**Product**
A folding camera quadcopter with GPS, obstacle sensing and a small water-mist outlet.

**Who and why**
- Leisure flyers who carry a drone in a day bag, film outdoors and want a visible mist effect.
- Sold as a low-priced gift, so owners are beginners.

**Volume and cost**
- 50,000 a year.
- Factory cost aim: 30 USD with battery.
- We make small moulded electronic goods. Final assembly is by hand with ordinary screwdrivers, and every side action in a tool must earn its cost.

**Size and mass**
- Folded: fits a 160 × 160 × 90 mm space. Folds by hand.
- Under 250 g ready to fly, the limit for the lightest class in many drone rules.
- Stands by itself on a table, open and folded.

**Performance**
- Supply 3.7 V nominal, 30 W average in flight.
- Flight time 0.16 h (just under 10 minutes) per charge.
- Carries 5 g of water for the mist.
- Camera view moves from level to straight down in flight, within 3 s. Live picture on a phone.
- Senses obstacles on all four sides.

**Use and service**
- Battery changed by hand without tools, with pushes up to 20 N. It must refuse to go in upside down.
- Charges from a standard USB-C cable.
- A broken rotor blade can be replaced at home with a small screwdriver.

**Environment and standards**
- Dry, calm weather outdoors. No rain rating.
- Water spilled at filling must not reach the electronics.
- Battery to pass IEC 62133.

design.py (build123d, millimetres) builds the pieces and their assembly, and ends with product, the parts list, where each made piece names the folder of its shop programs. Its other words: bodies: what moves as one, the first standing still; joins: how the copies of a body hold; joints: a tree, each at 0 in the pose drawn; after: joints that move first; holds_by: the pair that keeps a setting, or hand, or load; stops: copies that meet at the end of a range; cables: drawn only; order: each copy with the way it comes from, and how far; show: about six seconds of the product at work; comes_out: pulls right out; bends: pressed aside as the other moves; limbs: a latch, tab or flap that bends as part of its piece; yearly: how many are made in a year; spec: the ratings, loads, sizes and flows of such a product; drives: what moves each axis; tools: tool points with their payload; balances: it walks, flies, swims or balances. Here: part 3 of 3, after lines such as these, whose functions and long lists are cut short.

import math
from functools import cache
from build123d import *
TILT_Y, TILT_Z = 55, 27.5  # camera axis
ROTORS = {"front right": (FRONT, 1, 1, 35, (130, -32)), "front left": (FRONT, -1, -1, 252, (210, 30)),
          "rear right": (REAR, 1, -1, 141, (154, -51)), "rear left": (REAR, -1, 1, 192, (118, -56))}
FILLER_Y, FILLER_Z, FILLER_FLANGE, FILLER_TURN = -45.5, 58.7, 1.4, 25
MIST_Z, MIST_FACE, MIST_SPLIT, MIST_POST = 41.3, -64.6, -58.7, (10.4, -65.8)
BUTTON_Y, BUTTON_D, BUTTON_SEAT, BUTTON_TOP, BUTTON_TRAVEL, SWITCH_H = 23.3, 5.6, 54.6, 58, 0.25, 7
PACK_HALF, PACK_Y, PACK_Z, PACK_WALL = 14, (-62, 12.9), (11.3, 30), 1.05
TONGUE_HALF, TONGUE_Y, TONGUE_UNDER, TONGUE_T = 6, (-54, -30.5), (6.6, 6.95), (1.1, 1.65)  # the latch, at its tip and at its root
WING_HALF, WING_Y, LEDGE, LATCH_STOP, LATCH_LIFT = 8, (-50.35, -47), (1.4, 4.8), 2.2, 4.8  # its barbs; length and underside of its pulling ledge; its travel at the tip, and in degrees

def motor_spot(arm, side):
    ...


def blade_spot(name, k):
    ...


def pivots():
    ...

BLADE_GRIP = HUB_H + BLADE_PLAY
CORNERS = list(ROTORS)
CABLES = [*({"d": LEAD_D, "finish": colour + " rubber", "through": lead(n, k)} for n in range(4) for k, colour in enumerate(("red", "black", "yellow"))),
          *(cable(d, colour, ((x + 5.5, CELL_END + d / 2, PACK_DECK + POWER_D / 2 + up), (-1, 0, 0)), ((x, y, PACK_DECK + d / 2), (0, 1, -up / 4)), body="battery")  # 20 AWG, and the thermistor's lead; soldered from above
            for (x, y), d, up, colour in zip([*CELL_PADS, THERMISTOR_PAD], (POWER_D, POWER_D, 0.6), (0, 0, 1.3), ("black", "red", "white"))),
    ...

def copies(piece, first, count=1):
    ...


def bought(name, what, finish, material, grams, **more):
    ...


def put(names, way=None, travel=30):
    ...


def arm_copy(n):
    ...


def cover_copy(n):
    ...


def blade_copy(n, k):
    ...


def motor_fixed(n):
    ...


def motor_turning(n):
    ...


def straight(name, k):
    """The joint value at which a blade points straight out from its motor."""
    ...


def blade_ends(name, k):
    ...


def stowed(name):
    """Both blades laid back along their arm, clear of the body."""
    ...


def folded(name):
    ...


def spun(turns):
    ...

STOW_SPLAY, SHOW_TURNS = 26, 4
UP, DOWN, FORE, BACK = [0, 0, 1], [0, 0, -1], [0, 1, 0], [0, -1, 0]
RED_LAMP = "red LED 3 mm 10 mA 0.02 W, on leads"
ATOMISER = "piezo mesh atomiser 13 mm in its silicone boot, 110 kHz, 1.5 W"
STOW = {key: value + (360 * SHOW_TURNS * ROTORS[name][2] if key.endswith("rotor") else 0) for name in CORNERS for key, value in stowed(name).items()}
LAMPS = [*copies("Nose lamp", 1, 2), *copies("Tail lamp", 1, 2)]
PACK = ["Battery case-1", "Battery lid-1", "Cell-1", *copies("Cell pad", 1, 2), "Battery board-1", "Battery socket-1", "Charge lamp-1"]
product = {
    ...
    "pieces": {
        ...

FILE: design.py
        **bought("GPS module", "GPS and compass module 18x18 with 15 mm ceramic patch, 3.3 V", "#d8b79a plastic", "ceramic", 5),
        **bought("Video module", "Wi-Fi video module 2.4 GHz 3.7 V 1 W", "dark blue plastic", "FR4", 2),
        **bought("Wi-Fi antenna", "self-adhesive flexible antenna 2.4 GHz on a coaxial lead", "black plastic", "copper", 0.1),
        **bought("Strain relief", "bead of neutral-cure silicone adhesive", "white rubber", "silicone", 0.03),
        **bought("Camera module", "camera module 8.5x8.5 with lens, 3.3 V", "black glass", "glass", 1),
        **bought("Flow camera", "optical flow camera module 8.5x8.5, 3.3 V", "black plastic", "FR4", 0.4),
        **bought("Infrared emitter", "infrared LED 3 mm 940 nm 20 mA 0.03 W", "black glass", "epoxy", 0.1),
        **bought("Infrared receiver", "infrared receiver 38 kHz, 5 mm dome, 3.3 V", "black glass", "epoxy", 0.3),
        **bought("Turret plug", "pin header 1x4, 1.27 mm pitch", "black plastic", "PA6", 0.15),
        **bought("Turret socket", "socket 1x4, 1.27 mm pitch, on a lead", "black plastic", "PA6", 0.15),
        **bought("Nose lamp", "green LED 3 mm 10 mA 0.02 W, on leads", "clear", "epoxy", 0.1), **bought("Tail lamp", RED_LAMP, "clear", "epoxy", 0.1), **bought("Charge lamp", RED_LAMP, "clear", "epoxy", 0.1),
        **bought("Mist disc", ATOMISER, "stainless steel", "stainless steel", 0.4), **bought("Mist boot", ATOMISER, "white rubber", "silicone", 0.25),
        **bought("Neck gasket", "closed-cell EPDM foam washer 8x12x3", "black foam", "foam", 0.03),
        **bought("Damper sleeve", "brass spacer tube 2.3x1.8x2.4", "brass", "brass", 0.03),
        **bought("Wick", "cotton felt wick 5 mm", "white felt", "felt", 0.1),
        **bought("Board damper", "silicone grommet for a 3 mm hole", "blue rubber", "silicone", 0.03),
        **bought("Blade screw", "propeller shoulder screw M1.6, shoulder 2.4, thread lock", "steel", "steel", 0.25,
                 threads=[{"male": True, "d": 1.6, "pitch": 0.35, "from": [0, 0, -BLADE_GRIP], "to": [0, 0, -BLADE_GRIP - 1.6]}]),
        "Motor screw": {"bought": "ISO7045 M1.6x3"},  # with a nylon locking patch, since liquid thread lock cracks ABS
        "Short screw": {"bought": "TAPPING 1.7x5"}, "Board screw": {"bought": "TAPPING 1.7x6"}, "Long screw": {"bought": "TAPPING 1.7x10"},
    },
    "bodies": {
        "frame": ["Lower shell-1"],
        **{name + " arm": [arm_copy(n), cover_copy(n), *motor_fixed(n), *copies("Motor screw", 3 * n + 1, 3), *copies("Short screw", 2 * n + 1, 2)] for n, name in enumerate(CORNERS)},
        **{name + " rotor": [*motor_turning(n), *copies("Blade screw", 2 * n + 1, 2)] for n, name in enumerate(CORNERS)},
        **{f"{name} blade {k + 1}": [blade_copy(n, k)] for n, name in enumerate(CORNERS) for k in (0, 1)},
        "camera": ["Camera front-1", "Camera back-1", "Camera module-1", "Servo output-1", *copies("Long screw", 7, 2)],
        "battery": PACK,
        "button": ["Power button-1", "Switch stem-1"],
    },
    "joins": [
        # These sit on double-sided tape and can be peeled off
        ["GPS module-1", "Upper shell-1", "glue"], ["Video module-1", "Lower shell-1", "glue"], ["Flow camera-1", "Lower shell-1", "glue"], ["Wi-Fi antenna-1", "Lower shell-1", "glue"],
        ["Cell-1", "Battery case-1", "glue"], *([name, "Cell-1", "glue"] for name in copies("Cell pad", 1, 2)),
        ["Turret socket-1", "Upper shell-1", "glue"], ["Camera module-1", "Camera front-1", "glue"], *([name, "Main board-1", "glue"] for name in copies("Strain relief", 1, 4)),
        *([name, "Middle frame-1", "glue"] for name in LAMPS), ["Charge lamp-1", "Battery case-1", "glue"],
        ["Power switch-1", "Main board-1", "solder"], ["Battery socket-1", "Battery board-1", "solder"],
        *([name, "Turret board-1", "solder"] for name in (*copies("Infrared emitter", 1, 4), "Infrared receiver-1", "Turret plug-1")),
        ["Turret base-1", "Upper shell-1", "snap"],
        ["Filler cap-1", "Tank-1", "press"],  # a rubber stopper with a sealing ring and a barb, pulled out by hand for each filling
        ["Tank lid-1", "Tank-1", "weld"], ["Battery lid-1", "Battery case-1", "weld"],  # ultrasonic; each lid is drawn as moulded, with its energy director sunk in the rim that it melts into
    ],
    "joints": [
        *({"name": name + " fold", "type": "hinge", "on": "frame", "moves": name + " arm", "at": pivots()[n], "axis": UP, "range": sorted([0, *folded(name).values()]),
           "after": {**stowed(name), **({**stowed(CORNERS[n + 2]), **folded(CORNERS[n + 2])} if n < 2 else {})}, "holds_by": [f"Detent spring-{n + 1}", arm_copy(n)]} for n, name in enumerate(CORNERS)),
        *({"name": name + " rotor", "type": "hinge", "on": name + " arm", "moves": name + " rotor", "at": (*motor_spot(*r[:2]), r[0]["pod"]), "axis": UP} for name, r in ROTORS.items()),
        # A blade swings freely: the pull of the spin holds it straight, and at rest it lies where it was left
        *({"name": f"{name} blade {k + 1}", "type": "hinge", "on": name + " rotor", "moves": f"{name} blade {k + 1}", "at": blade_spot(name, k), "axis": UP, "range": sorted(blade_ends(name, k)),
           "after": {f"{name} blade {2 - k}": straight(name, 1 - k)}, "holds_by": "load"} for name in CORNERS for k in (0, 1)),
        {"name": "camera tilt", "type": "hinge", "on": "frame", "moves": "camera", "at": (0, TILT_Y, TILT_Z), "axis": [1, 0, 0], "range": [-90, 0]},
        {"name": "battery slide", "type": "slide", "on": "frame", "moves": "battery", "at": (0, 0, PACK_Z[0]), "axis": BACK, "range": [0, 78], "comes_out": True,
         "after": {"battery latch": LATCH_LIFT}, "holds_by": ["Battery case-1", "Lower shell-1"]},
        # A finger holds the button down, and the switch's dome brings it back
        {"name": "power button", "type": "slide", "on": "frame", "moves": "button", "at": (0, BUTTON_Y, BUTTON_SEAT), "axis": DOWN, "range": [0, BUTTON_TRAVEL], "holds_by": "hand"},
    ],
    "limbs": [{"name": "battery latch", "of": "Battery case-1", "box": [[-WING_HALF - 0.5, TONGUE_Y[0] - 0.5, LEDGE[1] - 0.5], [WING_HALF + 0.5, TONGUE_Y[1] - 0.1, TONGUE_UNDER[1] + TONGUE_T[1] + 0.4]],
               "at": [0, TONGUE_Y[1], TONGUE_UNDER[1] + TONGUE_T[1] / 2], "axis": [-1, 0, 0], "range": [0, LATCH_LIFT]}],
    "stops": [
        *({"joint": name + " fold", "at": 0, "between": [arm_copy(n), "Lower shell-1"]} for n, name in enumerate(CORNERS)),
        # A folded front arm stops with its leg on the blister; pushed harder, it twists a little and its pod lies on the fuselage
        *({"joint": name + " fold", "at": folded(name)[name + " fold"], "between": [cover_copy(n), "Upper shell-1"] if n < 2 else [arm_copy(n), "Lower shell-1"]} for n, name in enumerate(CORNERS)),
        *({"joint": f"{name} blade {k + 1}", "at": at, "between": [blade_copy(n, k), other]} for n, name in enumerate(CORNERS) for k in (0, 1)
          for at, other in zip(blade_ends(name, k), (blade_copy(n, 1 - k), f"Blade screw-{2 * n + 2 - k}"))),
        {"joint": "battery slide", "at": 0, "between": ["Battery case-1", "Middle frame-1"]},
        {"joint": "power button", "at": BUTTON_TRAVEL, "between": ["Switch stem-1", "Power switch-1"]},
    ],
    "bends": [[f"Detent spring-{n + 1}", arm_copy(n)] for n in range(4)],
    # The rotors are rated at full throttle with their blades on: 3.4 A and 7,200 rpm from 3.7 V lift 1.7 times the weight, and a full cell drives 4 A. They hover at 5,500 rpm and 2 A
    "drives": [
        *({"joint": name + " rotor", "by": [f"Motor stator-{n + 1}", f"Motor bell-{n + 1}"], "rated": 0.009, "peak": 0.011, "speed": 43000} for n, name in enumerate(CORNERS)),
        {"joint": "camera tilt", "by": ["Tilt servo-1", "Servo output-1"], "rated": 0.003, "peak": 0.007, "speed": 45},
    ],
    "tools": [{"on": "Tank-1", "at": (0, FILLER_Y, MIST_Z), "payload_kg": 0.005}],
    "balances": True,  # it flies; open, it stands on its legs and rear feet, and folded on its rear feet and skids
    # Rails: PACK, 3.7 V from the cell through the pack's 20 A fuse, its protection (22 A at the least), the blade connector and two 20 AWG leads; while the drone is off it feeds only the on/off chip, 10 uA.
    # That chip switches VBAT through the main transistor, 6 to 8 A in hover and 17 A at most, and +3V3 by the enable pin of its regulator on PACK, 0.25 A.
    # Charging: USB-C on the pack, 5 V and 0.5 A, with the pack out of the drone; the charger reads the cell's thermistor through the white lead, and lights the lamp in the floor, red and black leads.
    # Rotors: each motor's three 26 AWG leads go to its own bridge on VBAT, 4 A at most; the bridge's controller reads the back-EMF. There are no brakes or encoders.
    # Tilt servo: VBAT and a timer output, brown, red and orange leads. GPS and compass: +3V3, UART and I2C, white cable. Status lamps: VBAT, a resistor each and one transistor, red and black leads.
    # Mist disc: tapped coil and transistor on VBAT, red and black leads; a shunt tells the processor when the disc runs dry.
    # Turret: +3V3, one output and one input, four leads. Video module: VBAT and UART, grey cable; both cameras plug into it. Gyro, barometer and radio lie on the main board.
    # Stop: the power button switches both rails, and all drives with them, without the processor; the controller's stop command switches the bridges off; pulling the battery isolates everything.
    "cables": CABLES,
    "order": [
        *({"group": name, "steps": [put(arm_copy(n)), put(motor_fixed(n) + motor_turning(n), UP), put(copies("Motor screw", 3 * n + 1, 3), DOWN), put(cover_copy(n), DOWN), put(copies("Short screw", 2 * n + 1, 2), DOWN)]}
          for n, name in enumerate(CORNERS)),
        {"group": "camera", "steps": [put("Camera front-1"), put("Camera module-1", BACK), put("Camera back-1", BACK), put(copies("Long screw", 7, 2), BACK), put(["Tilt servo-1", "Servo output-1"], [1, 0, 0])]},
        {"group": "main board", "steps": [put("Main board-1"), put(["Power switch-1", "Switch stem-1"], UP), put(copies("Board damper", 1, 4), UP), put(copies("Damper sleeve", 1, 4), UP)]},
        {"group": "deck", "steps": [put("Middle frame-1"), put("Battery plug-1", DOWN), put(copies("Short screw", 17, 2), UP), put(LAMPS, UP)]},
        {"group": "mist unit", "steps": [put("Tank-1"), put("Wick-1", FORE), put("Tank lid-1", FORE), put(["Mist disc-1", "Mist boot-1"], BACK), put("Mist block-1", BACK), put(copies("Short screw", 11, 2), FORE),
                                         put("Neck gasket-1", UP)]},
        {"group": "top", "steps": [put("Upper shell-1"), put("GPS module-1", UP), put("Turret socket-1", DOWN), put("Power button-1", UP), put("Hood-1", UP), put(copies("Short screw", 9, 2), DOWN, 50)]},
        {"group": "turret", "steps": [put("Turret board-1"), put(copies("Infrared emitter", 1, 4), UP), put("Infrared receiver-1", UP), put("Turret plug-1", DOWN), put("Turret base-1", DOWN), put("Turret cap-1", UP),
                                      put(copies("Long screw", 5, 2), DOWN)]},
        {"group": "cell", "steps": [put("Cell-1"), put("Cell pad-1", BACK), put("Cell pad-2", FORE)]},
        {"group": "battery board", "steps": [put("Battery board-1"), put("Battery socket-1", UP)]},
        {"group": "battery", "steps": [put("Battery case-1"), put("Charge lamp-1", UP), put("@battery board", UP), put("@cell", UP), put("Battery lid-1", UP)]},
        put("Lower shell-1"), put(["Flow camera-1", "Video module-1", "Wi-Fi antenna-1"], UP, 40), put("@camera", UP), put("@deck", UP), put(copies("Short screw", 13, 4), UP),
        put(copies("Detent spring", 1, 4), UP), *(put("@" + name, UP, 45) for name in CORNERS),
        put("@main board", UP), put(copies("Board screw", 1, 4), UP), put(copies("Strain relief", 1, 4), UP), put("@mist unit", UP), put("@top", UP, 55), put(copies("Long screw", 1, 4), DOWN),
        put("@turret", UP), put("Filler cap-1", UP), put("@battery", BACK, 85),
        put([blade_copy(n, k) for n in range(4) for k in (0, 1)], UP), put(copies("Blade screw", 1, 8), UP),
    ],
    "show": [
        {"move": {**{key: value for key, value in spun(0).items() if "blade" in key}, "power button": BUTTON_TRAVEL}, "seconds": 0.5},
        {"light": True, "seconds": 0.2},
        {"move": {**spun(SHOW_TURNS / 2), "camera tilt": -90, "power button": 0}, "seconds": 2, "steady": True},
        {"move": {**spun(SHOW_TURNS), "camera tilt": 0}, "seconds": 2, "steady": True},
        {"move": STOW, "seconds": 0.7},
        {"move": {**folded(CORNERS[2]), **folded(CORNERS[3])}, "seconds": 0.9},
        {"move": {**folded(CORNERS[0]), **folded(CORNERS[1])}, "seconds": 0.9},
    ],
    "spec": {"grams": 180, "volts": 3.7, "watts": 30, "run_hours": 0.16},
}
